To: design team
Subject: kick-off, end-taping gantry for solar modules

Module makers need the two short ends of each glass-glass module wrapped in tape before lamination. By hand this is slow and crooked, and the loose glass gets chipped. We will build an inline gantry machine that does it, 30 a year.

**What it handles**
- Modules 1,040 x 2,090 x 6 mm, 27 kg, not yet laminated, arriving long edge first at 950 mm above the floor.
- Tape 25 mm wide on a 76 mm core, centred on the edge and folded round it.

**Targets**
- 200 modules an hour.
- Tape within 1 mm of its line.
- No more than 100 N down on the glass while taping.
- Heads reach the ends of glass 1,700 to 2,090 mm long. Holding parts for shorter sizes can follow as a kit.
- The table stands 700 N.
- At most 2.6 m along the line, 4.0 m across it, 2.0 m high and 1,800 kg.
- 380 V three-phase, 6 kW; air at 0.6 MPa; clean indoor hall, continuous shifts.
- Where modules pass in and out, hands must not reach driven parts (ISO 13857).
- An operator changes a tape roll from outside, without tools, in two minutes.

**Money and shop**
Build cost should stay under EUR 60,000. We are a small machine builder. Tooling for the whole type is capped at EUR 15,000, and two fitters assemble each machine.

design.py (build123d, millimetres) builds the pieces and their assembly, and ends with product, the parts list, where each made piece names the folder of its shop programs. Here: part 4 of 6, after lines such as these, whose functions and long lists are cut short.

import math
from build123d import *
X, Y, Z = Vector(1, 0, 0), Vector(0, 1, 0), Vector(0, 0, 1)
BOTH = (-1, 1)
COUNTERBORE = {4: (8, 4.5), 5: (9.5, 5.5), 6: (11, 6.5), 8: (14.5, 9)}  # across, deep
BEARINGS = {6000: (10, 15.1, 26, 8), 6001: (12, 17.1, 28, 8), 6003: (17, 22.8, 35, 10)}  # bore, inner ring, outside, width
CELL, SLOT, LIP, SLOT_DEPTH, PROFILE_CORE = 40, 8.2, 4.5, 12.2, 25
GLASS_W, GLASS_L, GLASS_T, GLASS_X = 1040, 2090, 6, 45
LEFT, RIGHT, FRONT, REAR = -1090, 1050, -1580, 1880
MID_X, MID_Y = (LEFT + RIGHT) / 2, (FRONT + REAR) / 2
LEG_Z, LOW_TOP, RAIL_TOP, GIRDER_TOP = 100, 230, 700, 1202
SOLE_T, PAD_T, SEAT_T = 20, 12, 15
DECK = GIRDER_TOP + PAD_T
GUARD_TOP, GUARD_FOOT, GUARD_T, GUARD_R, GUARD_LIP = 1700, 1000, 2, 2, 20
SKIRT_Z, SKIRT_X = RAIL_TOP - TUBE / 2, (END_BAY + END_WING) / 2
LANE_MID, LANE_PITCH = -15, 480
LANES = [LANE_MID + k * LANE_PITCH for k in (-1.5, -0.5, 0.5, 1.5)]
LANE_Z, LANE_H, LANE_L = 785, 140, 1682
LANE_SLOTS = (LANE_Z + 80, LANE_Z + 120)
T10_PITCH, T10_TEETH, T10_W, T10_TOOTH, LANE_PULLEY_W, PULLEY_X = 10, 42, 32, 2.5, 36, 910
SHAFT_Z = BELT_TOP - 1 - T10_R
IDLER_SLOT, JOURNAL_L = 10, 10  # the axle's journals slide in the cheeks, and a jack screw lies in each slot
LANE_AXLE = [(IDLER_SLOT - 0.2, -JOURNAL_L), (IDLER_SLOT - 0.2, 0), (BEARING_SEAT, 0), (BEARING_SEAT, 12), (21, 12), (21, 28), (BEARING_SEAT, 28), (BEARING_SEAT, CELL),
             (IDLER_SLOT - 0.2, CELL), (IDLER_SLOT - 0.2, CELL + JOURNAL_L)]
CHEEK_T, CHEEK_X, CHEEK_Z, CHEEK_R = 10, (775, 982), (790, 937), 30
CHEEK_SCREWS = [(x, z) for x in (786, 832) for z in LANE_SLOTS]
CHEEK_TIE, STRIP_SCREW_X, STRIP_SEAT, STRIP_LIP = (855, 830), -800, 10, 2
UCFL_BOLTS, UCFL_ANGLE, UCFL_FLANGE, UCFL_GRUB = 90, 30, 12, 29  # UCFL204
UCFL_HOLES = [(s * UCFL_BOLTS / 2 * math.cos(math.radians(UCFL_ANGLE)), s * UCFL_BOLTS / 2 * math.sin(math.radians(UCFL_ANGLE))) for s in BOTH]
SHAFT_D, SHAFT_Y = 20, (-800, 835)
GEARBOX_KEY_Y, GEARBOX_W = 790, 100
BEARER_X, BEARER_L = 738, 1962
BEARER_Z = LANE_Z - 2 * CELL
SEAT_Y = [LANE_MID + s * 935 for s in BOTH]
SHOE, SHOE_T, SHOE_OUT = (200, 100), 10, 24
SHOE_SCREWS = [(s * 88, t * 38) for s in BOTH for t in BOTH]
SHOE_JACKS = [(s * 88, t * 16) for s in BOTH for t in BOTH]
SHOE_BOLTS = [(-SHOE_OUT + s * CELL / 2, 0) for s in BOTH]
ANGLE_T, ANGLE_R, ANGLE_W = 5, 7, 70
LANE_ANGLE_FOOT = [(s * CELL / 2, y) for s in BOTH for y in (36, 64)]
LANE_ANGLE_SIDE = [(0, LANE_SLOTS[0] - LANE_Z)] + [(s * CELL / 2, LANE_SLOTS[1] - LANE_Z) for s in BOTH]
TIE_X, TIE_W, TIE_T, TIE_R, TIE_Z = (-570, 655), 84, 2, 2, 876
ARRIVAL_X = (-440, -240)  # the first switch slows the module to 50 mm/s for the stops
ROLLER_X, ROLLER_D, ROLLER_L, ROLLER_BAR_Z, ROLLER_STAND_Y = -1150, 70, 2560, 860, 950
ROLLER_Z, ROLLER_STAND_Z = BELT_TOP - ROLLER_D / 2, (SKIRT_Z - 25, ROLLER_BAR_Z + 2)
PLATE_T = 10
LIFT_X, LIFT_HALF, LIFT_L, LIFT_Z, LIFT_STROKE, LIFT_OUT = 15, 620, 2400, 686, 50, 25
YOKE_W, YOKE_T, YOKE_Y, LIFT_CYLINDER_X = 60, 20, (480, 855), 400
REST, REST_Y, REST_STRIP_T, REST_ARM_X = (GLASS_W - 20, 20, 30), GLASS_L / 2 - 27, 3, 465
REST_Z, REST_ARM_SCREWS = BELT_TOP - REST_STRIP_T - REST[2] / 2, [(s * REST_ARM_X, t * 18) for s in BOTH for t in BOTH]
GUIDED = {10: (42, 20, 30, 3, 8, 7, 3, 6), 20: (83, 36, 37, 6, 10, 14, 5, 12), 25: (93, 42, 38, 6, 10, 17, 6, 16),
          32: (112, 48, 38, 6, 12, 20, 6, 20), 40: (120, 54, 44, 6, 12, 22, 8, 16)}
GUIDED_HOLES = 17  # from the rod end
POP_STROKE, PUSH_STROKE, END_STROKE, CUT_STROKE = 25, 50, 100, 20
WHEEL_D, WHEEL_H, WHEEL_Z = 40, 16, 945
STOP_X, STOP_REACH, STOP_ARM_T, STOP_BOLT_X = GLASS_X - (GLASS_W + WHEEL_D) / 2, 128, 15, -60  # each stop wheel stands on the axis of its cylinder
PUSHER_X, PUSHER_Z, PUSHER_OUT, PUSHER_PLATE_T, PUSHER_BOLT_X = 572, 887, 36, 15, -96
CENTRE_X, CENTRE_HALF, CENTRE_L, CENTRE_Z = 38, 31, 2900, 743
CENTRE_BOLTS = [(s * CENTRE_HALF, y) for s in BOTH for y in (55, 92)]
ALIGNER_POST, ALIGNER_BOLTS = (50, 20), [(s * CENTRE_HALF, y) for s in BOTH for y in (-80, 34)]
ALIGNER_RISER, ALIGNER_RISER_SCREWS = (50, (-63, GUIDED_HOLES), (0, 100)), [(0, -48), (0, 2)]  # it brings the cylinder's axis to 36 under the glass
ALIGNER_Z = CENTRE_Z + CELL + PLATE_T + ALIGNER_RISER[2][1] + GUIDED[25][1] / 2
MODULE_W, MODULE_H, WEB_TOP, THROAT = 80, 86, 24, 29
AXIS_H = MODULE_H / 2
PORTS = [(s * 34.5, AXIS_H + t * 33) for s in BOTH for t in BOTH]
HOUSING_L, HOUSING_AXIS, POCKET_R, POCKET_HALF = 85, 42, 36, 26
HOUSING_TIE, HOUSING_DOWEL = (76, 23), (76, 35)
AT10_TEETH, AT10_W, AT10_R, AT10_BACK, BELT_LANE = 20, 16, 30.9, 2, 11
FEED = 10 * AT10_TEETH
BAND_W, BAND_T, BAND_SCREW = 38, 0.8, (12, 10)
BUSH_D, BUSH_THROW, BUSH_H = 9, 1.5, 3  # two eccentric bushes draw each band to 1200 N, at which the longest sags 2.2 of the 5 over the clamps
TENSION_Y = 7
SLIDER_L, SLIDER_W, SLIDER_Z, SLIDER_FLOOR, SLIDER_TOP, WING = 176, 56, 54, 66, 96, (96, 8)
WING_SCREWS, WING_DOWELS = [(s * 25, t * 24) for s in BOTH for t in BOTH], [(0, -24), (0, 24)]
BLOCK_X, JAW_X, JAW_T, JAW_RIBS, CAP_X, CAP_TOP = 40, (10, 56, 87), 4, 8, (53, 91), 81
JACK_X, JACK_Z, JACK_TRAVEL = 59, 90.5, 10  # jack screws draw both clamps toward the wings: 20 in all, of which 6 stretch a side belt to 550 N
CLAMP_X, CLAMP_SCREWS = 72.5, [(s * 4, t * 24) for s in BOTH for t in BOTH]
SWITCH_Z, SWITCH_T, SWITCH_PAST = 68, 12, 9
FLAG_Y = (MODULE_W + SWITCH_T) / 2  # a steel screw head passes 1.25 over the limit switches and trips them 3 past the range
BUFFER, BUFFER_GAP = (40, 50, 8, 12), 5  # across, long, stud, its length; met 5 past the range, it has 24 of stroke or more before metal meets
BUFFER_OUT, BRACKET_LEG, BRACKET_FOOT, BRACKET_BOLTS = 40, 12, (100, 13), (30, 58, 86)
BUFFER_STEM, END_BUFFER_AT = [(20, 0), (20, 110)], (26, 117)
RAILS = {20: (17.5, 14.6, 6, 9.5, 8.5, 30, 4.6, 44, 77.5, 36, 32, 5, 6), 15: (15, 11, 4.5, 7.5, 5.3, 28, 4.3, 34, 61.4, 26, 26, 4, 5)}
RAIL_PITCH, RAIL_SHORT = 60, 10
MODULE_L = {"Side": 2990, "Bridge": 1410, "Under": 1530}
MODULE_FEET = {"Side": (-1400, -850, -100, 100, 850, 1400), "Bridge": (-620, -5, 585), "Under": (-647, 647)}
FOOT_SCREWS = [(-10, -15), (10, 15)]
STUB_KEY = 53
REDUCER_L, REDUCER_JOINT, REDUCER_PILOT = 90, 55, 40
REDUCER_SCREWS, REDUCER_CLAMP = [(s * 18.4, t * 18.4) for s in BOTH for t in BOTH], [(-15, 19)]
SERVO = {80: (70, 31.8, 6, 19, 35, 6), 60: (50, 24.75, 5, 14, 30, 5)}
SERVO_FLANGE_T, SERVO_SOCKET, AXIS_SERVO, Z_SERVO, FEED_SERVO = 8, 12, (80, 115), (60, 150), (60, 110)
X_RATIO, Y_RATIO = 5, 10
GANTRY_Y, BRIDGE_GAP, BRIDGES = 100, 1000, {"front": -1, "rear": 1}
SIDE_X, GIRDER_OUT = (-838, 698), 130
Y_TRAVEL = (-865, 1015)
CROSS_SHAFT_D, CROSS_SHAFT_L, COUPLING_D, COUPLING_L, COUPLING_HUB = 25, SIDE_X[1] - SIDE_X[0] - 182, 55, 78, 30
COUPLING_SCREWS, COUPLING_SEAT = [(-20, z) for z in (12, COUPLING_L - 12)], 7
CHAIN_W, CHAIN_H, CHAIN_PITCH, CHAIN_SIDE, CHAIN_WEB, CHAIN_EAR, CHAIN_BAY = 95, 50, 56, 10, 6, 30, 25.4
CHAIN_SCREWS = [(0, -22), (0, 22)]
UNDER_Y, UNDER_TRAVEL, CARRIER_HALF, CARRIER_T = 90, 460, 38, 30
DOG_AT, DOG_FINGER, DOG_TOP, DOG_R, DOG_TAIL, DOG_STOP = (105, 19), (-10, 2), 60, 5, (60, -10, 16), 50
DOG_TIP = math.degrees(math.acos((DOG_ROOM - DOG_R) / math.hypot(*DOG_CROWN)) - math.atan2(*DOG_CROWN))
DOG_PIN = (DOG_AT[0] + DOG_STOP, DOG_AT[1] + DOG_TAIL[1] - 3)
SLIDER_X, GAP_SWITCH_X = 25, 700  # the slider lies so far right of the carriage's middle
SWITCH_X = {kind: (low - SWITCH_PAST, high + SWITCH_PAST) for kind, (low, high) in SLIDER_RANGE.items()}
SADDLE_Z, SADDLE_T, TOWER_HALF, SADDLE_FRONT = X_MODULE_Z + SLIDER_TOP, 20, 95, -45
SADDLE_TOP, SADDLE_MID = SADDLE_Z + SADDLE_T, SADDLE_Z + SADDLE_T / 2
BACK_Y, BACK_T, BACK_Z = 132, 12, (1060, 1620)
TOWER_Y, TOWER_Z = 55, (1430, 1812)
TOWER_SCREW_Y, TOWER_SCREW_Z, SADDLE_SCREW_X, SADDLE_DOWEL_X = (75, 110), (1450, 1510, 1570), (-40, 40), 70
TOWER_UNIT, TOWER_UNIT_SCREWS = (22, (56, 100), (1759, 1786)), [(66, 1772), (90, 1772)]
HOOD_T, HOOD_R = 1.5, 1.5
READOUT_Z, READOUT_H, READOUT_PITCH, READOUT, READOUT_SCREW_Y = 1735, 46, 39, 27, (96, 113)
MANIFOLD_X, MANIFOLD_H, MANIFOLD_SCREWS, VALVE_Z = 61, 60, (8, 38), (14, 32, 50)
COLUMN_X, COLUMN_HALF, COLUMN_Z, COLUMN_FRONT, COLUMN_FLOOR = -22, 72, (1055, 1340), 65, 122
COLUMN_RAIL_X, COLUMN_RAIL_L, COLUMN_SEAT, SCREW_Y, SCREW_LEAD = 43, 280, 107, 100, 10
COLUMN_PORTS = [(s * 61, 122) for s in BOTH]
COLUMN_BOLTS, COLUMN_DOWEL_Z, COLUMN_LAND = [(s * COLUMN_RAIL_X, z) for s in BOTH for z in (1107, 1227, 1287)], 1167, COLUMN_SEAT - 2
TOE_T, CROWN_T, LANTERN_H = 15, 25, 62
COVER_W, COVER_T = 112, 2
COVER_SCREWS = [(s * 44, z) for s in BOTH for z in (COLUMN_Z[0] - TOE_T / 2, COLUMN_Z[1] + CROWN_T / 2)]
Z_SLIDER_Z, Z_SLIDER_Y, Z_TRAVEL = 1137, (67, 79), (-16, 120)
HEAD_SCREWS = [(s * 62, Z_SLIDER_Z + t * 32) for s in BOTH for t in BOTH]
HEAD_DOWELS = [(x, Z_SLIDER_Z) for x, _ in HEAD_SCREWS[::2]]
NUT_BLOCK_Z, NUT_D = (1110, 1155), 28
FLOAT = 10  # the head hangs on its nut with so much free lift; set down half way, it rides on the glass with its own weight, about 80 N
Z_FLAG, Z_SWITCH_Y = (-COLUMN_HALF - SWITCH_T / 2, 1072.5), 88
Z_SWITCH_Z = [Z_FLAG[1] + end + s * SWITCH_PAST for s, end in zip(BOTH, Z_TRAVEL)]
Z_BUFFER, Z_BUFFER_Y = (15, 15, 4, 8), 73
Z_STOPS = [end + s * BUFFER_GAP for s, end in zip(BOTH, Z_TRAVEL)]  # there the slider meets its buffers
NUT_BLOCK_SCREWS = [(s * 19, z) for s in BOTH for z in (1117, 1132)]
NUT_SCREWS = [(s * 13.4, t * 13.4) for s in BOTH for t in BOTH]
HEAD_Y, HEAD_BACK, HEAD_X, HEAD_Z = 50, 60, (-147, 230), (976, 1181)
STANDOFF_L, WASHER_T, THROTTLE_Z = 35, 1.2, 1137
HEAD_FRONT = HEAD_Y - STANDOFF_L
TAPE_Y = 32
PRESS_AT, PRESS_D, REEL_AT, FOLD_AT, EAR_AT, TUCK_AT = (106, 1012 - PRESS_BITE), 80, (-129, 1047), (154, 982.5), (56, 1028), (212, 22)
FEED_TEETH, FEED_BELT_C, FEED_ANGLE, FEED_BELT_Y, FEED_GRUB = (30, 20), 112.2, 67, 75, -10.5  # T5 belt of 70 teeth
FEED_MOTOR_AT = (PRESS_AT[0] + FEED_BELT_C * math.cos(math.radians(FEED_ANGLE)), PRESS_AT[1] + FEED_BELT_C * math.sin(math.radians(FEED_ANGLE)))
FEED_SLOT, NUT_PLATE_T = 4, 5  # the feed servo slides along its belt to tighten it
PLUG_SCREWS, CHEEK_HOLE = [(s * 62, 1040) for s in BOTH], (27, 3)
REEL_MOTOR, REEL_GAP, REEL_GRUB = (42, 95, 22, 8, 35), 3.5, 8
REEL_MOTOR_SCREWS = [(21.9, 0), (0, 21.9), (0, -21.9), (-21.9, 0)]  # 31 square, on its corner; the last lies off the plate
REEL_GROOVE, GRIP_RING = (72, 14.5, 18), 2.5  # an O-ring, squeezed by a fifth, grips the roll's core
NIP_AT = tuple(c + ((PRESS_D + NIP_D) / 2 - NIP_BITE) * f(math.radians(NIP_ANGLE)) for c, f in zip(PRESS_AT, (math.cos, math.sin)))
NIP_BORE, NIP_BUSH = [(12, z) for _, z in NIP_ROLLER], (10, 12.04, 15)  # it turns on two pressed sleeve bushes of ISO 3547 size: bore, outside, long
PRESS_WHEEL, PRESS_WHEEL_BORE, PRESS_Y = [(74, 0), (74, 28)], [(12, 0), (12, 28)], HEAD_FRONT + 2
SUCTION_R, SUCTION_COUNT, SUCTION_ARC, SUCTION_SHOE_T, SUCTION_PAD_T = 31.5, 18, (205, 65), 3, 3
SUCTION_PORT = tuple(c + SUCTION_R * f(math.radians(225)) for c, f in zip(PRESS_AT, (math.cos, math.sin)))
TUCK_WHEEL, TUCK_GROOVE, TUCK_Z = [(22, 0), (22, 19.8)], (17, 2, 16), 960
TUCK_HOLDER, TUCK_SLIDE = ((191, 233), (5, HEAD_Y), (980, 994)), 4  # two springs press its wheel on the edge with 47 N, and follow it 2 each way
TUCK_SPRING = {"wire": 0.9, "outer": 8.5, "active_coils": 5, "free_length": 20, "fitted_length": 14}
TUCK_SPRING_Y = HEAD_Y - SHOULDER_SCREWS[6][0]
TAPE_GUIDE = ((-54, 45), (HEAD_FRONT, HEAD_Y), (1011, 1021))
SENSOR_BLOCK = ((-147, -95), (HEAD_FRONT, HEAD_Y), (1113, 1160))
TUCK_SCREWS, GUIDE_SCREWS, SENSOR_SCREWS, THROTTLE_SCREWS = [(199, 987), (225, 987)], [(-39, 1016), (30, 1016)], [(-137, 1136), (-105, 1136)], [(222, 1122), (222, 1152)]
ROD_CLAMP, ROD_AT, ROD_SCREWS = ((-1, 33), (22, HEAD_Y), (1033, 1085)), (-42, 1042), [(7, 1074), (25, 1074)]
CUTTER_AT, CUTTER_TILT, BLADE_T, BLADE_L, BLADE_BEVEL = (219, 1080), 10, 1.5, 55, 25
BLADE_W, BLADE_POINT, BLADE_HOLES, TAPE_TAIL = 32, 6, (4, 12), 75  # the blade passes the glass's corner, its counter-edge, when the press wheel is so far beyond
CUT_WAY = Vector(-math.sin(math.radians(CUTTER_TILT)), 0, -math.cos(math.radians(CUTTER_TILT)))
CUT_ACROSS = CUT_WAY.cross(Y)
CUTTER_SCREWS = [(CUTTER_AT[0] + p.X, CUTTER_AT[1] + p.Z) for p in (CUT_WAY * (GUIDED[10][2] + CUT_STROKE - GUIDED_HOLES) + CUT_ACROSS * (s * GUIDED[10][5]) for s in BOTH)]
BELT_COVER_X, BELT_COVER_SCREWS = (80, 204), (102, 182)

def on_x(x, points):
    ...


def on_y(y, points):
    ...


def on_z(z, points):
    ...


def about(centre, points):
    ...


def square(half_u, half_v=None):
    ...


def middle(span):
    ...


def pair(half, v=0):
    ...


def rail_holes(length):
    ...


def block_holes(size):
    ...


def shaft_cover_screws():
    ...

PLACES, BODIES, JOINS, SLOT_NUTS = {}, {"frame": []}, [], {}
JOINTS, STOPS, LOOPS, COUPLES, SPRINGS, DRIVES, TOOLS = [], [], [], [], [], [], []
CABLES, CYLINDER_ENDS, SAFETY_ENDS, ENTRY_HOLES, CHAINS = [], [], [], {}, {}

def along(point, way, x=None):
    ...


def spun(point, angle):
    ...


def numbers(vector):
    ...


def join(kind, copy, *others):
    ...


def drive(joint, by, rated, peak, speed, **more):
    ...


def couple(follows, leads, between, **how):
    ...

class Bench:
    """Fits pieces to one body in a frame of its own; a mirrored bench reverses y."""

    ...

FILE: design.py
def fit_edge_rests(shop):
    for t in BOTH:
        yoke = shop.moved(spun((GLASS_X, t * YOKE_Y[1], LIFT_Z), 90 - 90 * t), "lift")
        yoke.step([yoke.lay("Rest arm", Pos(s * REST_ARM_X, 0, 0)) for s in BOTH])
        yoke.screws(6, 30, on_z(-YOKE_T, REST_ARM_SCREWS), -Z)
        b = shop.moved(spun((GLASS_X, t * REST_Y, REST_Z), 90 - 90 * t), "lift")
        rest = b.put("Edge rest")
        b.screws(6, 30, on_y(REST[1] / 2, pair(REST_ARM_X)), Y)
        join("glue", b.put("Rest strip", Pos(0, 0, REST[2] / 2)), rest)


def fit_aligner_wheel(b, x, y):
    wheel = b.body + " wheel"
    b.put("Aligner wheel", Pos(x, y, WHEEL_Z + 0.1), body=wheel)
    b.put("Shoulder screw 8", Pos(x, y, WHEEL_Z))
    b.turns(wheel, (x, y, WHEEL_Z), Z)


def fit_end_aligners(shop):
    bars = [shop.profile("Centre bar", Pos(CENTRE_X + s * CENTRE_HALF, 0, CENTRE_Z + CELL / 2), Y, CENTRE_L) for s in BOTH]
    for x, y in CENTRE_BOLTS:
        shop.bolts(bars[x > 0], SEAT_T, [(CENTRE_X + x, seat_y + t * y, CENTRE_Z) for t, seat_y in zip(BOTH, SEAT_Y)], -Z)
    top, reach = CENTRE_Z + CELL, GUIDED_HOLES + GUIDED[25][3] + GUIDED[25][4]
    for t, name in zip(BOTH, ("front aligner", "rear aligner")):
        b = shop.moved(spun((CENTRE_X, t * ((GLASS_L + WHEEL_D + ALIGNER_POST[1]) / 2 + END_STROKE + reach), 0), 90 + 90 * t))
        stand = b.aside(Pos(0, 0, top))
        stand.put("Aligner base")
        stand.put("Aligner riser", Pos(0, 0, PLATE_T))
        stand.screws(8, 25, on_z(0, ALIGNER_RISER_SCREWS), -Z)
        b.fit(name + " stand", stand, far=200)
        for x, y in ALIGNER_BOLTS:
            b.bolts(bars[x * t < 0], PLATE_T, [(x, y, top)], Z)
        slide = b.air_axis("Aligner", 25, END_STROKE, (0, 0, ALIGNER_Z), Y, Z, name)
        slide.put("Aligner post", Pos(0, reach, ALIGNER_Z))
        slide.screws(6, 20, on_y(reach + ALIGNER_POST[1] - 9, pair(GUIDED[25][5], ALIGNER_Z)), Y)
        fit_aligner_wheel(slide, 0, reach + ALIGNER_POST[1] / 2)


def build_lane(b, idler):
    beam = b.profile("Lane beam", Pos(0, 0, LANE_Z), X, LANE_L)
    b.put("Wear strip", Pos(0, 0, LANE_Z + LANE_H), X, LANE_L + 20)
    b.screws(5, 40, [(STRIP_SCREW_X, 0, LANE_Z + LANE_H + STRIP_SEAT)], Z)
    wheel = b.aside(along((-PULLEY_X, -CELL / 2, SHAFT_Z), Y, Z))
    pulley = wheel.put("Lane idler pulley", Pos(0, 0, (CELL - LANE_PULLEY_W) / 2), body=idler)
    rings = [wheel.bearing(6003, (0, 0, LANE_AXLE[4][1]), -Z, idler)]
    axle = wheel.put("Lane axle")
    rings.append(wheel.bearing(6003, (0, 0, LANE_AXLE[5][1]), Z, idler))
    for outer, inner in rings:  # here the outer rings turn
        BODIES[idler][BODIES[idler].index(inner)], BODIES["frame"][BODIES["frame"].index(outer)] = outer, inner
        join("press", outer, pulley)
        join("press", inner, axle)
    for t in BOTH:
        for s, cheek in zip(BOTH, ("Idler cheek", "Drive cheek")):
            b.put(cheek, spun((0, t * (CELL + CHEEK_T) / 2, 0), 90 - 90 * s), Y * t)
            b.bolts(beam, CHEEK_T, [(s * x, t * CELL / 2, z) for x, z in CHEEK_SCREWS], Y * t, -s)
    b.fit(idler, wheel, -X, 200)
    for s in BOTH:
        b.put("Cheek spacer", along((s * CHEEK_TIE[0], -CELL / 2, CHEEK_TIE[1]), Y), -Z)
    for t in BOTH:
        b.screws(6, 20, on_y(t * (CELL / 2 + CHEEK_T), pair(*CHEEK_TIE)), Y * t)
    jacks = pair((CELL + JOURNAL_L) / 2, SHAFT_Z)
    b.step([b.lay("Large washer", along(p, -X)) for p in on_x(-CHEEK_X[1], jacks)], -X, 20)
    b.screws(5, 80, on_x(-CHEEK_X[1] - WASHER_T, jacks), -X)
    b.turns(idler, (-PULLEY_X, 0, SHAFT_Z), Y)
    return beam, pulley


def fit_conveyor(shop):
    bearers = []
    for s in BOTH:
        b = shop.aside(spun((s * BEARER_X, LANE_MID, 0), 90 - 90 * s))
        bearers.append(bearer := b.profile("Bearer", Pos(0, 0, BEARER_Z + CELL), Y, BEARER_L))
        shoes = [(SHOE_OUT, y - LANE_MID) for y in SEAT_Y]
        for t, shoe in zip(BOTH, shoes):
            join("press", b.put("End cap", along((0, t * BEARER_L / 2, BEARER_Z + CELL), Y * t, X), Y * t), bearer)
            b.put("Bearer shoe", Pos(*shoe, BEARER_Z - SHOE_T), -Z)
            b.bolts(bearer, SHOE_T, on_z(BEARER_Z, about(shoe, SHOE_BOLTS)), -Z)
            b.screws(8, 20, on_z(BEARER_Z - SHOE_T + 20, about(shoe, SHOE_JACKS)), Z, "Set")
        shop.fit(bearer + " on its shoes", b, [Z * 60, X * s * 600])
        shop.moved(b.place).screws(8, 20, [p for shoe in shoes for p in on_z(BEARER_Z, about(shoe, SHOE_SCREWS))], Z)
    beams, idlers = [], []
    for k, (y, side) in enumerate(zip(LANES, (1, -1, 1, -1))):
        b = shop.aside(Pos(0, y, 0))
        beam, idler = build_lane(b, f"lane {k + 1} idler")
        beams.append(beam), idlers.append(idler)
        shop.fit(f"lane {k + 1}", b, [Z * 20, X * 2200])
        for s, bearer in zip(BOTH, bearers):
            corner = shop.moved(spun((s * BEARER_X, y + side * CELL / 2, LANE_Z), 90 - 90 * side))
            corner.put("Lane angle")
            corner.bolts(bearer, ANGLE_T, on_z(0, LANE_ANGLE_FOOT), Z)
            corner.bolts(beam, ANGLE_T, on_y(0, LANE_ANGLE_SIDE), Y, -s)

    fit_under_axis(shop, bearers)
    line, face = shop.aside(Pos(PULLEY_X, 0, SHAFT_Z), "conveyor"), CELL / 2 + CHEEK_T
    shaft, pulleys = line.put("Drive shaft", along((0, SHAFT_Y[0], 0), Y, Z)), []
    ears = Vector(UCFL_HOLES[1][0], 0, UCFL_HOLES[1][1])
    for y in (*LANES, GEARBOX_KEY_Y):
        if y in LANES:
            bearing = line.moved(along((0, y - face, 0), -Y, ears))
            bearing.unit({"Flange bearing housing": "frame", "Flange bearing ring": None}, Location(), -Z, 1700)
            bearing.screws(6, 5, [(0, SHAFT_D / 2 + 5, UCFL_GRUB)], Y, "Set")
        join("press", line.put("Key 6x32", along((0, y, 6.5), Y, Z)), shaft)
        if y in LANES:
            pulleys.append(line.put("Lane drive pulley", along((0, y - LANE_PULLEY_W / 2, 0), Y, Z), Y, 1700))
            line.screws(6, 12, [(0, y, -SHAFT_D / 2 - 12)], -Z, "Set", far=60)
    at = (PULLEY_X, LANES[-1] + face, SHAFT_Z)
    motor = line.step([shop.lay("Conveyor gearmotor", Pos(*at)), shop.lay("Conveyor gearmotor output", along(at, Y, Z), "conveyor")], Y, 110)
    shop.fit("line shaft", line, [Z * 145, X * 400])
    for y in LANES:
        bolts = about((PULLEY_X, SHAFT_Z), UCFL_HOLES)
        shop.step([shop.lay("Washer M10", along(p, -Y)) for p in on_y(y - face - UCFL_FLANGE, bolts)], -Y, 40)
        shop.screws(10, 25, on_y(y - face - UCFL_FLANGE - 2, bolts), -Y, far=14)
    shop.screws(10, 110, on_y(at[1] + GEARBOX_W, about((PULLEY_X, SHAFT_Z), UCFL_HOLES)), Y)
    shop.turns("conveyor", at, Y)
    drive("conveyor", motor, 35, 60, 420)
    for k, y in enumerate(LANES):
        couple(f"lane {k + 1} idler", "conveyor", [idlers[k], pulleys[k]], belt=shop.put("Lane belt", Pos(0, y, SHAFT_Z), in_place="threaded"))
    return beams


def fit_buffers(b, profile, faces, y, z, way):
    """Buffers on brackets beside a profile; faces: where the carriage's sides stand at the ends of its range."""
    for s, face in zip(BOTH, faces):
        x = face + s * (BUFFER_GAP + BUFFER[1])
        b.put("Buffer bracket", along((x, y, z), X.cross(way) * -s, X * -s), way, 30, even="z")
        b.bolts(profile, ANGLE_T, [(x - s * u, y, z) for u in BRACKET_BOLTS], way, -s)
        b.put("Buffer", along((x, y + way.Y * BUFFER_OUT, z), X * -s), X * -s, 30)


def fit_buffer_stem(b, point, way):
    b.put("Buffer stem", along(point, way), way, 40)
    b.put("Buffer", along(Vector(point) + way * BUFFER_STEM[-1][1], way), way, 30)


def fit_lane_gear(shop, beams):
    _, thick, _, gap, plate, half, *_ = GUIDED[20]
    for x in TIE_X:
        shop.put("Lane tie", Pos(x, LANE_MID, TIE_Z), far=120)
        for t, beam in zip(BOTH, beams[1:3]):
            shop.bolts(beam, TIE_T, on_y(LANE_MID + t * (LANE_PITCH - CELL) / 2, about((x, 0), pair(24, LANE_SLOTS[1]))), Y * -t, far=90)
    for x in ARRIVAL_X:
        at = (x, LANES[2] + CELL / 2, LANE_SLOTS[1])
        shop.put("Arrival switch", along(at, Y, Z))
        shop.bolts(beams[2], ANGLE_T, [at], Y)
    for t, k, name in ((-1, 0, "front stop"), (1, 3, "rear stop")):
        b = Bench(shop.body, Pos(STOP_X, LANES[k] + t * CELL / 2, 0), t < 0, shop.steps)
        b.put("Stop arm", Pos(0, 0, middle(LANE_SLOTS)), even="z")
        b.bolts(beams[k], PLATE_T, [(STOP_BOLT_X, 0, z) for z in LANE_SLOTS], Y)
        stop = b.air_axis("Stop", 32, POP_STROKE, (0, STOP_REACH, middle(LANE_SLOTS)), Z, X, name, POP_STROKE)
        fit_aligner_wheel(stop, 0, STOP_REACH)
    fit_buffers(shop, beams[2], [GLASS_X + s * (UNDER_TRAVEL + CARRIER_HALF) for s in BOTH], LANES[2] - CELL / 2, LANE_SLOTS[1], -Y)
    for s, name in zip(BOTH, ("left pusher", "right pusher")):
        face, wheel = LANES[1] - CELL / 2, GLASS_X + s * PUSHER_X
        adapter, y = wheel + s * thick / 2, face - PUSHER_PLATE_T - thick / 2
        x = adapter + s * (PLATE_T + plate + gap + GUIDED_HOLES)
        shop.put("Pusher plate", spun((x, face - PUSHER_PLATE_T / 2, 0), 90 - 90 * s))
        shop.bolts(beams[1], PUSHER_PLATE_T, [(x + s * PUSHER_BOLT_X, face, z) for z in LANE_SLOTS], -Y)
        slide = shop.air_axis("Pusher", 20, PUSH_STROKE, (x, y, PUSHER_Z), X * -s, -Y, name)
        slide.put("Pusher adapter", Pos(adapter, y, PUSHER_Z) * Rot(0, 90 - 90 * s, 0))
        slide.screws(5, 12, [(adapter + s * COUNTERBORE[5][1], y, PUSHER_Z + t * half) for t in BOTH], X * -s)
        pop = slide.air_axis("Pop-up", 20, POP_STROKE, (wheel, y - PUSHER_OUT, PUSHER_Z), Z, X * -s, name + " riser")
        fit_aligner_wheel(pop.moved(Pos(0, 0, -POP_STROKE)), wheel, y - PUSHER_OUT)


def fit_roller_bar(shop):
    b = shop.moved(Pos(0, MID_Y, 0))
    bar = b.profile("Roller bar", Pos(LEFT + CELL / 2, 0, ROLLER_BAR_Z), Y, ROLLER_L, -X)
    for t in BOTH:
        y = t * ROLLER_STAND_Y
        b.rivet_nuts(8, ["Top rail"], on_x(LEFT, about((y, SKIRT_Z), pair(CELL / 2))), -X)
        b.put("Roller stand", Pos(LEFT, y, 0), -X)
        b.screws(8, 25, on_x(LEFT - PLATE_T, about((y, SKIRT_Z), pair(CELL / 2))), -X)
        b.bolts(bar, PLATE_T, on_x(LEFT, about((y, ROLLER_BAR_Z - CELL / 2), pair(CELL / 2))), -X)
        b.put("Roller cheek", Pos(LEFT + CELL / 2, t * (ROLLER_L + PLATE_T) / 2, ROLLER_BAR_Z), -X)
        b.screws(8, 25, [(LEFT + CELL / 2, t * (ROLLER_L / 2 + PLATE_T), ROLLER_BAR_Z + s * CELL / 2) for s in BOTH], Y * t)
    return bar


def fit_outfeed_roller(shop):
    b = shop.moved(Pos(ROLLER_X, MID_Y, ROLLER_Z))
    b.unit({"Outfeed roller axle": None, "Outfeed roller": "outfeed roller"}, along((0, 0, 0), Y), -X)
    for t in BOTH:
        b.screws(8, 20, [(0, t * (ROLLER_L / 2 + PLATE_T), 0)], Y * t)
    b.turns("outfeed roller", (0, 0, 0), Y)


def shaft_of(axis):
    return f"belt pulley of the linear axis {axis}"


def close_housing(b, half, first, sides=BOTH):
    """Dowels, second half and tie screws of an end housing."""
    b.dowels(6, first, [(HOUSING_DOWEL[0], 0, s * HOUSING_DOWEL[1]) for s in BOTH], -Y)
    second = b.put(half, Rot(180, 0, 0), -Y)
    for s in sides:
        b.screws(5, 45, [(HOUSING_TIE[0], s * (MODULE_W / 2 - COUNTERBORE[5][1]), s * HOUSING_TIE[1])], Y * s)
    return second


def fit_idler(b, idler, lane, axle):
    hub, pulley = b.unit({"Axis idler hub": None, "Axis idler": idler}, Pos(0, 0, lane * BELT_LANE), Z * lane)
    join("press", hub, axle)
    return pulley


def build_drive_end(b, axis, lane, shaft_piece, ratio, idler):
    """The shaft's stub, and the servo if there is one, lie toward +y. Gives the keyed pulley and the other belt's idler."""
    w, turning = MODULE_W / 2, shaft_of(axis)
    centre = along((HOUSING_AXIS, 0, 0), Y, X)
    first = b.put("Drive housing half")
    if ratio:
        rotor, name = axis + " rotor", f"Reducer {ratio} to 1"
        *_, carrier, sun = b.unit({name: None, name + " adapter": None, name + " carrier": turning, name + " sun": rotor}, centre * Pos(0, 0, w), Y)
        b.screws(5, 16, on_y(POCKET_HALF + COUNTERBORE[5][1], about((HOUSING_AXIS, 0), REDUCER_SCREWS)), -Y)
    spindle = b.aside(centre, turning)
    shaft = spindle.put(shaft_piece)
    join("press", shaft, spindle.put("Key 6x18", Pos(6.5, 0, lane * (BELT_LANE + 1)), X))
    join("press", shaft, pulley := spindle.put("Axis pulley", along((0, 0, lane * BELT_LANE), Z * lane, X), Z * lane))  # m6 in H7, keyed, with retaining compound
    loose = idler and fit_idler(spindle, idler, -lane, shaft)
    rings = [spindle.moved(body=b.body).bearing(6003, (0, 0, s * POCKET_HALF), Z * s, turning) for s in (1, -1)]
    for s in BOTH if shaft_piece == "Through shaft" else (1,):
        join("press", shaft, spindle.put("Key 5x20", Pos(5, 0, s * STUB_KEY), X))
    b.fit(shaft + " with its pulleys", spindle, -Y, 150)
    second = close_housing(b, "Drive housing half", first, [-1] if ratio else BOTH)  # a reducer covers its side
    for half, (outer, inner) in zip((first, second), rings):
        join("press", outer, half)  # a close H7 seat, the ring trapped between shoulders
        join("press", inner, shaft)
    if ratio:
        b.moved(centre * Pos(0, 0, w), turning).screws(6, 20, on_y(COUPLING_SEAT, REDUCER_CLAMP), Y, far=40)
        join("clamp", carrier, shaft)
        servo = b.unit({"Axis servo": None, "Axis servo rotor": rotor}, centre * Pos(0, 0, w + REDUCER_L), Y)
        b.screws(6, 20, on_y(w + REDUCER_L + SERVO_FLANGE_T, about((HOUSING_AXIS, 0), square(SERVO[80][1]))), Y)
        b.turns(rotor, (HOUSING_AXIS, 0, 0), Y * round(b.way(Z).Z * b.way(X).dot(Vector(next(j for j in JOINTS if j["name"] == axis)["axis"]))))
        couple(rotor, turning, [sun, carrier], ratio=ratio, unit=True)
        pull = 0.9 * ratio * 2000 * math.pi / FEED
        drive(axis, servo, round(2.39 * pull), round(7.16 * pull), 1000)
    return pulley, loose


def build_idler_end(b, lane, idler):
    first = b.put("Idler housing half")
    spindle = b.aside(along((HOUSING_AXIS, 0, 0), Y * lane, X))
    pulley = fit_idler(spindle, idler, 1, spindle.put("Idler axle"))
    b.fit(idler, spindle, -Y, 100)
    close_housing(b, "Idler housing half", first)
    b.screws(5, 55, [(HOUSING_L, -lane * TENSION_Y, 0)], X)
    for s in BOTH:
        b.screws(6, 16, [(HOUSING_AXIS, s * (MODULE_W / 2 - 7), 0)], Y * s)
    return pulley


def build_belt_module(b, name, kind, axes, side, shaft_piece, ratio, switches):
    """axes: (joint, the body that it moves, the slider's place, the end that drives it); its belt runs in the lane on that end's left.
    side: where the shaft's stub lies; switches: where the limit switches do, if it has any."""
    half, rail = MODULE_L[kind] / 2, RAILS[20]
    b.put(f"{kind} module body")
    b.put(f"{kind} rail", Pos(0, 0, WEB_TOP))
    b.screws(5, 16, [(x, 0, WEB_TOP + rail[0] - rail[4]) for x in rail_holes(2 * half - RAIL_SHORT)], Z)
    for axis, body, x, end in axes:
        s = b.moved(spun((x, 0, 0), 90 - 90 * end), body)
        s.step([s.lay("Rail block 20", Pos(t * BLOCK_X, 0, WEB_TOP)) for t in BOTH], X, 2 * half)
        s.dowels(5, s.put("Slider"), on_z(SLIDER_TOP, WING_DOWELS), Z, 8)
        s.screws(5, 12, [p for t in BOTH for p in on_z(SLIDER_FLOOR - 5.2, about((t * BLOCK_X, 0), block_holes(20)))], Z)
    pulleys, idlers = {}, {}
    for end in BOTH:
        driven, passing = (next((a[0] for a in axes if a[3] == e), None) for e in (end, -end))
        idler, up = passing and f"{name} idler of {passing}", side * end
        housing = b.aside(along((end * half, 0, AXIS_H), Z * up, X * end))
        if driven:
            pulleys[driven], idlers[passing] = build_drive_end(housing, driven, up, shaft_piece, ratio, idler)
        else:
            idlers[passing] = build_idler_end(housing, -up, idler)
        b.fit(f"{name} end {(end + 3) // 2}", housing, X * end, 100)
        plate = PLATE_T * (kind == "Side")
        if plate:  # it reaches in toward the other side module
            b.put("Module end plate", spun((end * (half + HOUSING_L + plate / 2), 0, 0), 0 if ratio else 180), X * end, 10)
        b.screws(5, 100 + plate, on_x(end * (half + HOUSING_L + plate), PORTS), X * end)
        at = (end * (half + HOUSING_AXIS), 0, AXIS_H)
        if driven and ratio:
            b.turns(shaft_of(driven), at, Y)
        if passing:
            b.turns(idler, at, Y, on=driven and shaft_of(driven))
    for axis, body, x, end in axes:
        s = b.moved(spun((x, 0, 0), 90 - 90 * end), body)
        clamps = s.step([s.lay(f"{hand} belt clamp", Location()) for hand in ("Left", "Right")])
        pulleys[axis] = pulleys[axis], clamps[0]
    for axis, _, _, end in axes:
        belt, (pulley, clamp) = b.put(f"{kind} belt", Pos(0, end * BELT_LANE, AXIS_H), in_place="threaded"), pulleys[axis]
        if ratio:
            couple(shaft_of(axis), axis, [pulley, clamp], ratio=360 / FEED, belt=belt)
        couple(f"{name} idler of {axis}", shaft_of(axis), [idlers[axis], pulley], belt=belt)
    for _, body, x, end in axes:
        s = b.moved(spun((x, 0, 0), 90 - 90 * end), body)
        s.step([s.lay(f"{hand} clamp cap", Location()) for hand in ("Left", "Right")])
        for t in BOTH:
            s.screws(4, 20, [(t * JACK_X, y, JACK_Z) for _, y in WING_DOWELS], X * t)
        s.screws(4, 25, [p for t in BOTH for p in on_z(CAP_TOP, about((t * CLAMP_X, 0), CLAMP_SCREWS))], Z)
    b.put(f"{kind} cover band", Pos(0, 0, MODULE_H))
    reach, top = half + BAND_SCREW[0], MODULE_H + BAND_T
    b.screws(4, 8, [(-reach, t * BAND_SCREW[1], top) for t in BOTH], Z, "Button")
    b.step([b.lay("Eccentric bush", spun((reach, t * (BAND_SCREW[1] - BUSH_THROW), top), 90 - 90 * t)) for t in BOTH])
    b.screws(4, 10, [(reach, t * BAND_SCREW[1], top + BUSH_H) for t in BOTH], Z, "Button")
    if switches:
        places = [(x, SWITCH_Z) for x in SWITCH_X[kind]]
        b.step([b.lay("Limit switch", along(p, Y * switches, Z)) for p in on_y(switches * MODULE_W / 2, places)], Y * switches)
        b.screws(4, 20, on_y(switches * (MODULE_W / 2 + SWITCH_T), places), Y * switches, "Button")


def fit_with_flag(b, piece, place, flag, even="y"):
    """A piece that rides on a slider, with the screw in its underside that trips the limit switches."""
    bench = b.aside()
    copy = bench.put(piece, place, even=even)
    bench.screws(5, 10, [flag], -Z, "Button")
    b.fit(copy + " with its flag", bench, Z, 200)
    return copy


def fit_under_axis(shop, bearers):
    b = shop.aside(spun((0, UNDER_Y, LANE_Z), 180))
    carriage = b.moved(spun((-GLASS_X, 0, SLIDER_TOP), 180), "squaring carriage")
    b.joint("squaring X", "slide", carriage.body, (-GLASS_X, 0, SLIDER_Z), X, (-UNDER_TRAVEL, UNDER_TRAVEL))  # it pushes with its torque limited to 150 N
    build_belt_module(b, "under module", "Under", [("squaring X", carriage.body, -GLASS_X, 1)], 1, "Pulley shaft", X_RATIO, -1)
    carrier = fit_with_flag(carriage, "Dog carrier", Location(), (0, FLAG_Y, 0))
    carriage.screws(5, 35, on_z(CARRIER_T - COUNTERBORE[5][1], WING_SCREWS), Z)
    pin, = carriage.dowels(6, carrier, on_y(0, [DOG_PIN]), -Y)
    pivot, = on_y(0, [DOG_AT])
    dog = carriage.put("Pusher dog", Pos(*pivot) * Pos(0, -0.1, 0) * Rot(0, -DOG_TIP, 0), -Y, 40, "pusher dog")
    carriage.put("Shoulder screw 8", along(pivot, -Y), -Y, 40)
    carriage.turns("pusher dog", pivot, Y, span=numbers((0, DOG_TIP)), holds_by="load")  # the glass holds it down
    STOPS.append({"joint": "pusher dog", "at": round(DOG_TIP, 4), "between": [dog, pin]})
    for s, foot in zip(BOTH, MODULE_FEET["Under"]):
        b.put("Under angle", spun((s * (BEARER_X - CELL), 0, 0), 90 + 90 * s), -Z)
        b.screws(6, 12, on_z(-ANGLE_T, about((foot, 0), FOOT_SCREWS)), -Z)
    shop.fit("under module", b, [Z * 90, X * -2200])
    for s, bearer in zip(BOTH, bearers):
        shop.bolts(bearer, ANGLE_T, on_x(s * (BEARER_X - CELL), about((UNDER_Y, BEARER_Z + CELL / 2), pair(CELL / 2))), X * -s)


def fit_side_axes(shop):
    axes = [(f"{name} Y", f"{name} bridge", end * BRIDGE_GAP / 2, end) for name, end in BRIDGES.items()]
    for axis, body, y, end in axes:  # the ranges overlap: a switch stops both bridges at 500 apart, and their buffers meet at 420
        shop.joint(axis, "slide", body, (SIDE_X[1], GANTRY_Y + y, DECK + SLIDER_Z), Y, sorted(-end * v for v in Y_TRAVEL))
    for x, name in zip(SIDE_X, ("left module", "right module")):
        b, right = shop.aside(spun((x, GANTRY_Y, DECK), 90)), x > 0
        build_belt_module(b, name, "Side", axes, -1, *(("Through shaft", Y_RATIO, 0) if right else ("Pulley shaft", 0, -1)))
        for end in BOTH:
            at = Vector(end * (MODULE_L["Side"] / 2 + HOUSING_L), END_BUFFER_AT[0] * (1 if right else -1), END_BUFFER_AT[1])
            fit_buffer_stem(b, at, X * -end)
            b.screws(8, 25, [at + X * (end * PLATE_T)], X * end)
        shop.fit(name, b, *((X, 40) if right else (Z, 600)))
        shop.screws(6, 20, [(x - v, GANTRY_Y + y + u, GIRDER_TOP) for y in MODULE_FEET["Side"] for u, v in FOOT_SCREWS], -Z, far=130)
        for axis, _, _, end in [] if right else axes:
            tie = shop.aside(Pos(middle(SIDE_X), GANTRY_Y + end * (MODULE_L["Side"] / 2 + HOUSING_AXIS), DECK + AXIS_H), shaft_of(axis))
            shaft = tie.put("Cross shaft", along((0, 0, 0), X))
            for s in BOTH:
                hub = tie.moved(along((s * (CROSS_SHAFT_L / 2 + COUPLING_L - COUPLING_HUB), 0, 0), X * -s, Y * end))
                join("clamp", hub.put("Shaft coupling", come=-Z), shaft)
                hub.screws(6, 20, on_y(COUPLING_SEAT, COUPLING_SCREWS), Y)
            shop.fit(axis + " cross shaft", tie, X, 60)
    for axis, *_ in axes:
        couplings, stubs = ([c for c in BODIES[shaft_of(axis)] if c.startswith(kinds)] for kinds in ("Shaft coupling", ("Pulley shaft", "Through shaft")))
        for coupling, stub in zip(couplings, stubs):
            join("clamp", coupling, stub)
    for name, end in BRIDGES.items():
        site = shop.moved(spun((middle(SIDE_X), GANTRY_Y + end * MODULE_L["Side"] / 2, DECK), 90 - 90 * end))
        cover = site.aside()
        cover.clinch(cover.put("Shaft cover"), on_y(HOUSING_L - GUARD_T, shaft_cover_screws()), -Y)
        site.fit(f"{name} shaft cover", cover, Z, 200)
        site.screws(5, 16, on_y(HOUSING_L + PLATE_T, shaft_cover_screws()), Y)


def build_column(b, name):
    """b stands in the column's middle."""
    (z0, z1), head, spindle = COLUMN_Z, b.moved(body=f"{name} head"), f"{name} Z screw"
    top = z1 + CROWN_T
    b.dowels(6, b.put("Column body", even="x"), on_y(BACK_Y, pair(COLUMN_RAIL_X, COLUMN_DOWEL_Z)), Y)
    for s in BOTH:
        rail = b.moved(along((s * COLUMN_RAIL_X, COLUMN_SEAT, middle(COLUMN_Z)), -Y, Z))
        rail.put("Column rail")
        rail.screws(4, 16, [(x, 0, RAILS[15][0] - RAILS[15][4]) for x in rail_holes(COLUMN_RAIL_L)], Z)
        rail.put("Rail block 15", Pos(Z_SLIDER_Z - middle(COLUMN_Z), 0, 0), X, 300, head.body)
    s = b.aside(Pos(0, SCREW_Y, 0))
    screw, nut = s.step([s.lay("Ball screw", Pos(0, 0, z1), spindle), s.lay("Ball nut", Pos(0, 0, NUT_BLOCK_Z[1] + FLOAT), f"{name} Z nut")])
    nut_block = s.put("Nut block", Pos(0, -SCREW_Y, 0), -Z, body=head.body, even="x")
    hangers = s.step([s.lay("Shoulder screw 5", Pos(*p), head.body) for p in on_z(NUT_BLOCK_Z[1], NUT_SCREWS)], Z, 40)
    rings = [s.bearing(6001, (0, 0, z1), Z, spindle)]
    crown = s.put("Column crown", Pos(0, -SCREW_Y, z1), even="x")
    upper = s.put("Z buffer", along((0, Z_BUFFER_Y - SCREW_Y, z1), -Z), -Z, 20)
    rings.append(s.bearing(6001, (0, 0, top - BEARINGS[6001][3]), Z, spindle))
    s.put("Screw lock nut", Pos(0, 0, top), body=spindle)
    rings.append(s.bearing(6000, (0, 0, z0), -Z, spindle))
    b.fit(spindle, s, -Y, 100)
    b.screws(6, 30, on_z(top - COUNTERBORE[6][1], COLUMN_PORTS), Z)
    toe = b.put("Column toe", Pos(0, 0, z0), -Z, even="x")
    b.screws(6, 20, on_z(z0 - TOE_T + COUNTERBORE[6][1], COLUMN_PORTS), -Z)
    lower = b.put("Z buffer", Pos(0, Z_BUFFER_Y, z0), far=20)
    switches = [(Z_SWITCH_Y, z) for z in Z_SWITCH_Z]
    b.step([b.lay("Limit switch", along(p, -X, -Y)) for p in on_x(-COLUMN_HALF, switches)], -X)
    b.screws(4, 20, on_x(-COLUMN_HALF - SWITCH_T, switches), -X, "Button")
    for housing, (outer, inner) in zip((crown, crown, toe), rings):
        join("press", outer, housing)  # H7 seats: the lock nut clamps the crown's two, and the toe's floats
        join("press", inner, screw)
    head.dowels(6, slider := head.put("Column slider", come=-Y, even="x"), on_y(HEAD_BACK, HEAD_DOWELS), -Y)
    head.screws(4, 12, on_y(Z_SLIDER_Y[0] + COUNTERBORE[4][1], [p for at in pair(COLUMN_RAIL_X, Z_SLIDER_Z) for p in about(at, block_holes(15))]), -Y)
    head.screws(5, 16, on_y(Z_SLIDER_Y[0] + COUNTERBORE[5][1], NUT_BLOCK_SCREWS), -Y)
    b.put("Column cover", come=-Y, even="x")
    b.screws(4, 8, on_y(COLUMN_FRONT - COVER_T, COVER_SCREWS), -Y, "Button")
    b.put("Screw coupling", spun((0, SCREW_Y, top + 12), 180), body=spindle)
    b.screws(5, 10, [(15, SCREW_Y, top + 20)], X, "Set", spindle)
    b.put("Motor lantern", spun((0, SCREW_Y, top), 90))
    servo = b.unit({"Z servo": None, "Z servo rotor": spindle}, spun((0, SCREW_Y, top + LANTERN_H), 180))
    b.screws(5, 80, on_z(top + LANTERN_H + SERVO_FLANGE_T, about((0, SCREW_Y), square(SERVO[60][1]))), Z)
    # Near both ends of X the head runs under the side modules: there the controller keeps it below Z 15, in jogging too; the absolute encoders need no homing run.
    b.joint(f"{name} Z", "slide", f"{name} Z nut", (0, SCREW_Y, Z_SLIDER_Z), Z, Z_STOPS)
    STOPS.extend({"joint": f"{name} Z", "at": at, "between": [slider, buffer]} for at, buffer in zip(Z_STOPS, (lower, upper)))
    b.joint(f"{name} float", "slide", head.body, (0, SCREW_Y, Z_SLIDER_Z), Z, (0, FLOAT), f"{name} Z nut", holds_by="load")  # the glass lifts it
    STOPS.extend([{"joint": f"{name} float", "at": 0, "between": [hangers[0], nut]}, {"joint": f"{name} float", "at": FLOAT, "between": [nut_block, nut]}])
    b.turns(spindle, (0, SCREW_Y, z1), Z)
    couple(spindle, f"{name} Z", [screw, nut], ratio=-360 / SCREW_LEAD, unit=True)
    drive(f"{name} Z", servo, 715, 2150, 200, brake=True)

def build_head(b, name):
    wheel, rotor, reel, nip, fold, tuck = (f"{name} {what}" for what in ("tape wheel", "feed rotor", "reel", "nip roller", "fold roller", "tuck wheel"))
    plate = b.put("Head plate", Pos(0, HEAD_Y + PLATE_T / 2, 0))
    behind = Y * round(b.way(Y).Y)  # all wheels but the tuck wheel count their turns about the machine's +y

    def front(at, y=HEAD_Y):
        return along((at[0], y, at[1]), -Y, X)

    rings = [b.bearing(6000, (PRESS_AT[0], HEAD_Y, PRESS_AT[1]), Y, wheel)]
    shoe = b.moved(Pos(PRESS_AT[0], PRESS_Y + PRESS_WHEEL[1][1] + SUCTION_SHOE_T, PRESS_AT[1]))
    pad = shoe.put("Suction pad", Pos(0, SUCTION_PAD_T / 2, 0), -Y)  # squeezed by a third
    join("glue", pad, plate, shoe.put("Suction shoe", Pos(0, -SUCTION_SHOE_T / 2, 0), -Y))
    b.put("Push-in fitting", along(*on_y(HEAD_BACK, [SUCTION_PORT]), Y), Y, 20)
    b.screws(5, 10, on_y(HEAD_BACK, [Z_FLAG]), Y, "Button")
    b.screws(5, 10, on_y(HEAD_Y, PLUG_SCREWS), -Y, "Button")
    spindle = b.aside(along((PRESS_AT[0], PRESS_Y, PRESS_AT[1]), Y, Z), wheel)
    shaft, core = spindle.put("Wheel shaft", Pos(0, 0, HEAD_FRONT - PRESS_Y)), spindle.put("Press wheel")
    join("press", core, shaft)
    join("glue", core, tyre := spindle.put("Press tyre"))
    b.fit(wheel, spindle, -Y, 100)
    b.step([b.lay("Standoff", front(at)) for at in (EAR_AT, NIP_AT, FOLD_AT)], -Y)
    bushed = b.aside(front(NIP_AT, HEAD_Y - 0.3), nip)
    roller = bushed.put("Nip roller")
    for s, (_, z) in zip(BOTH, NIP_BORE):
        join("press", bushed.put("Nip bush", along((0, 0, z), Z * -s), Z * s, 30), roller)
    b.fit(nip, bushed, -Y, 200)
    couple(nip, wheel, [roller, tyre], friction=True)
    b.put("Fold roller", front(FOLD_AT, HEAD_Y - 0.3), -Y, body=fold)
    cheek = b.put("Wheel cheek", Pos(PRESS_AT[0], HEAD_FRONT - PLATE_T / 2, PRESS_AT[1]), -Y)
    rings.append(b.bearing(6000, (PRESS_AT[0], HEAD_FRONT, PRESS_AT[1]), -Y, wheel))
    b.screws(5, 55, on_y(HEAD_FRONT - PLATE_T, [EAR_AT, FOLD_AT]), -Y)
    for housing, (outer, inner) in zip((plate, cheek), rings):
        join("press", outer, housing)
        join("press", inner, shaft)
    winder = b.unit({"Reel servo": None, "Reel servo rotor": reel}, front(REEL_AT, HEAD_BACK), Y)
    b.screws(3, 14, on_y(HEAD_Y, about(REEL_AT, REEL_MOTOR_SCREWS[:3])), -Y)
    spool = b.moved(front(REEL_AT, HEAD_Y - REEL_GAP), reel)
    hub = spool.put("Tape reel")
    spool.screws(4, 6, [(0.5 - REEL_MOTOR[3] / 2 - 6, 0, REEL_GRUB)], -X, "Set", far=40)
    join("press", spool.put("Grip ring", Pos(0, 0, middle(REEL_GROOVE[1:]))), hub, spool.put("Tape roll"))
    b.put("Large washer", front(NIP_AT, HEAD_FRONT), -Y)
    b.screws(5, 45, on_y(HEAD_FRONT - WASHER_T, [NIP_AT]), -Y)

    b.put("Tape guide", Pos(middle(TAPE_GUIDE[0]), 0, 0), -Y, even="x")
    sensor = b.aside(Pos(middle(SENSOR_BLOCK[0]), 0, 0))
    sensor.put("Sensor block", even="x")
    sensor.put("Tape end sensor", Pos(0, TAPE_Y, SENSOR_BLOCK[2][0]), -Z)
    b.fit(f"{name} tape end sensor", sensor, -Y, 100)
    b.screws(5, 45, on_y(HEAD_FRONT, GUIDE_SCREWS + SENSOR_SCREWS), -Y)
    holder = b.aside()
    holder.put("Rod holder", Pos(middle(ROD_CLAMP[0]), 0, 0), even="x")
    holder.put("Guide rod", along((ROD_AT[0], TAPE_Y, ROD_AT[1]), X), X)
    holder.screws(4, 5, [(middle(ROD_CLAMP[0]), ROD_CLAMP[1][0], ROD_AT[1])], -Y, "Set")
    b.fit(f"{name} guide rod", holder, -Y, 20)
    b.screws(5, 35, on_y(ROD_CLAMP[1][0], ROD_SCREWS), -Y)

    tucker, axle = b.aside(body=f"{name} tuck slide"), (*TUCK_AT, TUCK_HOLDER[2][0])
    bobbin = tucker.put("Tuck wheel", Pos(*TUCK_AT, TUCK_Z), body=tuck)
    for s, z in zip(BOTH, TUCK_GROOVE[:0:-1]):  # stretched over the lower flange
        join("press", bobbin, tucker.put("Tuck tyre", along((*TUCK_AT, TUCK_Z + z), Z * s), -Z, body=tuck))
    slide = tucker.put("Tuck holder", Pos(0, 0, middle(TUCK_HOLDER[2])), even="z")
    tucker.put("Shoulder screw 8", along(axle, -Z), -Z, 40)
    b.fit(tuck, tucker, -Y, 100)
    for at in on_y(TUCK_SPRING_Y, TUCK_SCREWS):
        SPRINGS.append({"copy": b.put("Tuck spring", along(at, Y), -Y, 40), "from": [b.body, numbers(b.point(at))],
                        "to": [tucker.body, numbers(b.point(Vector(at) + Y * TUCK_SPRING["fitted_length"]))]})
    guides = b.step([b.lay("Shoulder screw 6", front(at)) for at in TUCK_SCREWS], -Y, 70)
    b.joint(tucker.body, "slide", tucker.body, (TUCK_AT[0], TAPE_Y, TUCK_SCREWS[0][1]), -Y, (0, TUCK_SLIDE))
    STOPS.extend([{"joint": tucker.body, "at": 0, "between": [slide, plate]}, {"joint": tucker.body, "at": TUCK_SLIDE, "between": [slide, guides[0]]}])
    throttle = b.moved(Pos(THROTTLE_SCREWS[0][0], 0, THROTTLE_Z))
    throttle.step([throttle.lay("Throttle block", Location(), even="z"), *(throttle.lay("Throttle knob", front((16, s * 12), HEAD_FRONT)) for s in BOTH)], -Y)
    b.screws(4, 20, on_y(HEAD_BACK, THROTTLE_SCREWS), Y)
    wide, thick, _, gap, tool, *_ = GUIDED[10]
    holes = Vector(middle([p[0] for p in CUTTER_SCREWS]), HEAD_Y - thick / 2, middle([p[1] for p in CUTTER_SCREWS]))
    cutter = b.air_axis("Cutter", 10, CUT_STROKE, holes, CUT_WAY, -Y, f"{name} cutter")
    blade = cutter.moved(along(holes + CUT_WAY * (GUIDED_HOLES + gap) - CUT_ACROSS * (wide / 2 - 1) + Y * (TAPE_Y - holes.Y), -CUT_ACROSS, CUT_WAY))
    blade.put("Blade", come=X, far=60)
    blade.screws(3, 8, [(tool / 2, y * round(blade.way(Y).dot(b.way(Y))), BLADE_T) for y in BLADE_HOLES], Z)

    servo = b.unit({"Feed servo": None, "Feed servo rotor": rotor}, along((FEED_MOTOR_AT[0], HEAD_Y, FEED_MOTOR_AT[1]), -Y, -Z), -Y)
    b.put("Nut plate", Pos(*on_y(HEAD_BACK + NUT_PLATE_T / 2, [FEED_MOTOR_AT])), Y)
    b.screws(5, 25, on_y(HEAD_Y - SERVO_FLANGE_T, about(FEED_MOTOR_AT, square(SERVO[60][1]))), -Y)
    pulleys = []
    for piece, (x, z), body, bore in (("Feed motor pulley", FEED_MOTOR_AT, rotor, 14), ("Feed wheel pulley", PRESS_AT, wheel, 10)):
        hub_at = b.moved(along((x, FEED_BELT_Y, z), Y, -Z), body)
        pulleys.append(hub_at.put(piece))
        hub_at.screws(4, 6, [(-bore / 2 - 6, 0, FEED_GRUB)], -X, "Set")
    run = Vector(FEED_MOTOR_AT[0] - PRESS_AT[0], 0, FEED_MOTOR_AT[1] - PRESS_AT[1])
    belt = b.put("Feed belt", along((PRESS_AT[0], FEED_BELT_Y, PRESS_AT[1]), Y, run), in_place="wound")  # endless: it goes on with the servo slid back
    b.put("Belt cover", Pos(middle(BELT_COVER_X), 0, 0), even="x")
    b.screws(4, 8, [(x, HEAD_Y + PLATE_T / 2, HEAD_Z[1] + HOOD_T) for x in BELT_COVER_SCREWS], Z, "Button")
    for body, (x, z) in ((wheel, PRESS_AT), (rotor, FEED_MOTOR_AT), (nip, NIP_AT), (fold, FOLD_AT), (reel, REEL_AT)):
        b.turns(body, (x, TAPE_Y, z), behind)
    tucker.turns(tuck, axle, Z)
    couple(rotor, wheel, pulleys, belt=belt)
    drive(wheel, servo, 0.9, 2.7, 1430)
    drive(reel, winder, 0.19, 0.57, 1500)
    TOOLS.append({"on": tyre, "at": numbers(b.point((PRESS_AT[0], TAPE_Y, PRESS_AT[1] - PRESS_D / 2))), "payload_kg": 2})


def fit_carriage(b, name):
    saddle = fit_with_flag(b, "Saddle", Location(), (0, FLAG_Y, SADDLE_Z), "x")
    b.screws(5, 25, on_z(SADDLE_TOP - COUNTERBORE[5][1], about((SLIDER_X, 0), WING_SCREWS)), Z)
    b.dowels(6, saddle, on_y(BACK_Y, pair(SADDLE_DOWEL_X, SADDLE_MID)), Y)
    back, wall = b.aside(), TOWER_HALF + PLATE_T / 2
    build_column(back.moved(Pos(COLUMN_X, 0, 0)), name)
    back.put("Back plate", Pos(0, BACK_Y + BACK_T / 2, 0), Y)
    back.screws(6, 25, on_y(BACK_Y + BACK_T, about((COLUMN_X, 0), COLUMN_BOLTS)), Y)
    for s in BOTH:
        back.put("Tower cheek", Pos(s * wall, 0, 0), -Y, even="x")
        back.screws(5, 25, [(s * wall, BACK_Y + BACK_T, z) for z in TOWER_SCREW_Z], Y)
    b.fit(f"{name} column", back, Y, 150)
    b.screws(6, 25, [(x, BACK_Y + BACK_T, SADDLE_MID) for x in SADDLE_SCREW_X], Y)
    for s in BOTH:
        b.screws(6, 20, [(s * (TOWER_HALF + PLATE_T), y, SADDLE_MID) for y in TOWER_SCREW_Y], X * s)
    valves = b.moved(Pos(MANIFOLD_X, middle(MANIFOLD_SCREWS), SADDLE_TOP))
    valves.step([valves.lay("Valve manifold", Location()), *(valves.lay("Solenoid valve", Pos(0, 0, z)) for z in VALVE_Z)])
    b.screws(5, 70, [(MANIFOLD_X, y, SADDLE_TOP + MANIFOLD_H) for y in MANIFOLD_SCREWS], Z)
    panel = b.put("Readout panel", Pos(0, 0, READOUT_Z), even="x")
    for s in BOTH:
        b.screws(4, 8, [(s * (TOWER_HALF - HOOD_T), y, READOUT_Z) for y in READOUT_SCREW_Y], X * -s, "Button")
    for k in (-1, 0, 1):
        switch, window = b.unit({"Pressure switch": None, "Pressure display": None}, Pos(k * READOUT_PITCH, TOWER_Y, READOUT_Z), -Y, even="x")
        join("press", switch, panel)  # held by its panel clip
        join("glue", switch, window)  # sold as one
    for s, unit in zip(BOTH, ("Fibre amplifier", "Head ejector")):
        b.put(unit, Pos(s * (TOWER_HALF - TOWER_UNIT[0] / 2), 0, 0), even="x")
        b.screws(4, 30, on_x(s * (TOWER_HALF - TOWER_UNIT[0]), TOWER_UNIT_SCREWS), X * -s)
    b.put("Hood", even="x")
    b.screws(4, 8, [(s * wall, y, TOWER_Z[1] + HOOD_T) for s in BOTH for y in TOWER_SCREW_Y], Z, "Button")
    head = b.aside(Pos(COLUMN_X, 0, 0), f"{name} head")
    build_head(head, name)
    b.fit(f"{name} tape head", head, -Y, 450)
    b.screws(5, 20, on_y(HEAD_Y, about((COLUMN_X, 0), HEAD_SCREWS)), -Y, body=head.body, far=300)


def chain_pivots(radius, links, reach):
    """An energy chain's pins as x + iz from the fixed one. Its loop lies toward -x, and its moving pin at x = reach."""
    lower = (links * CHAIN_PITCH - math.pi * radius - reach) / 2

    def spot(s):
        turn = min(max(s - lower, 0) / radius, math.pi)
        return complex(max(s - lower - math.pi * radius, 0) - min(s, lower) - radius * math.sin(turn), radius * (1 - math.cos(turn)))

    for _ in range(4):  # the links are chords of the loop
        s, pins = 0, [0j]
        while len(pins) <= links:
            for _ in range(5):
                s += CHAIN_PITCH - abs(spot(s) - pins[-1])
            pins.append(spot(s))
        lower += (pins[-1].real - reach) / 2
    return pins


def chain_bends(pins):
    headings = [0] + [math.degrees(math.atan2(abs((b - a).imag), (a - b).real)) for a, b in zip(pins, pins[1:])]
    return [b - a for a, b in zip(headings, headings[1:])]


def fit_chain(b, axis, radius, count, fixed, moving, lying=0):
    """b stands on the tray under the chain's moving end."""
    pins, most = chain_pivots(radius, count, -fixed), math.degrees(2 * math.asin(CHAIN_PITCH / (2 * radius)))
    links = [b.moved(Pos(fixed, 0, CHAIN_H / 2))]
    parts = [links[0].lay("Chain foot", Location())]
    for pin, ahead, bend in zip(pins, pins[1:], chain_bends(pins)):
        run = Vector((ahead - pin).real, 0, (ahead - pin).imag)
        link = links[0].moved(along((pin.real - CHAIN_EAR, 0, pin.imag), run.cross(Y), run), len(links) > lying and f"{axis} chain link {len(links)}")
        parts.append(link.lay(("Chain link with dividers", "Chain link")[len(links) % 2], Location()))
        if link.body != b.body:
            link.turns(link.body, (0, 0, 0), -Y if b.mirrored else Y, span=numbers((-bend - 0.5, most - bend + 0.5)), on=links[-1].body, limp=True)
        links.append(link)
    top = 2 * radius + CHAIN_H / 2
    b.step(parts + [b.lay("Chain end", Pos(0, 0, top), moving)])
    b.screws(5, 12, on_z(5, about((fixed, 0), CHAIN_SCREWS)), Z, "Button", far=60)
    LOOPS.append({"between": [links[-1].body, moving], "at": numbers(b.point((-CHAIN_EAR, 0, top))), "axis": numbers(b.way(Y))})
    CHAINS[axis] = radius, -fixed, links[1:]
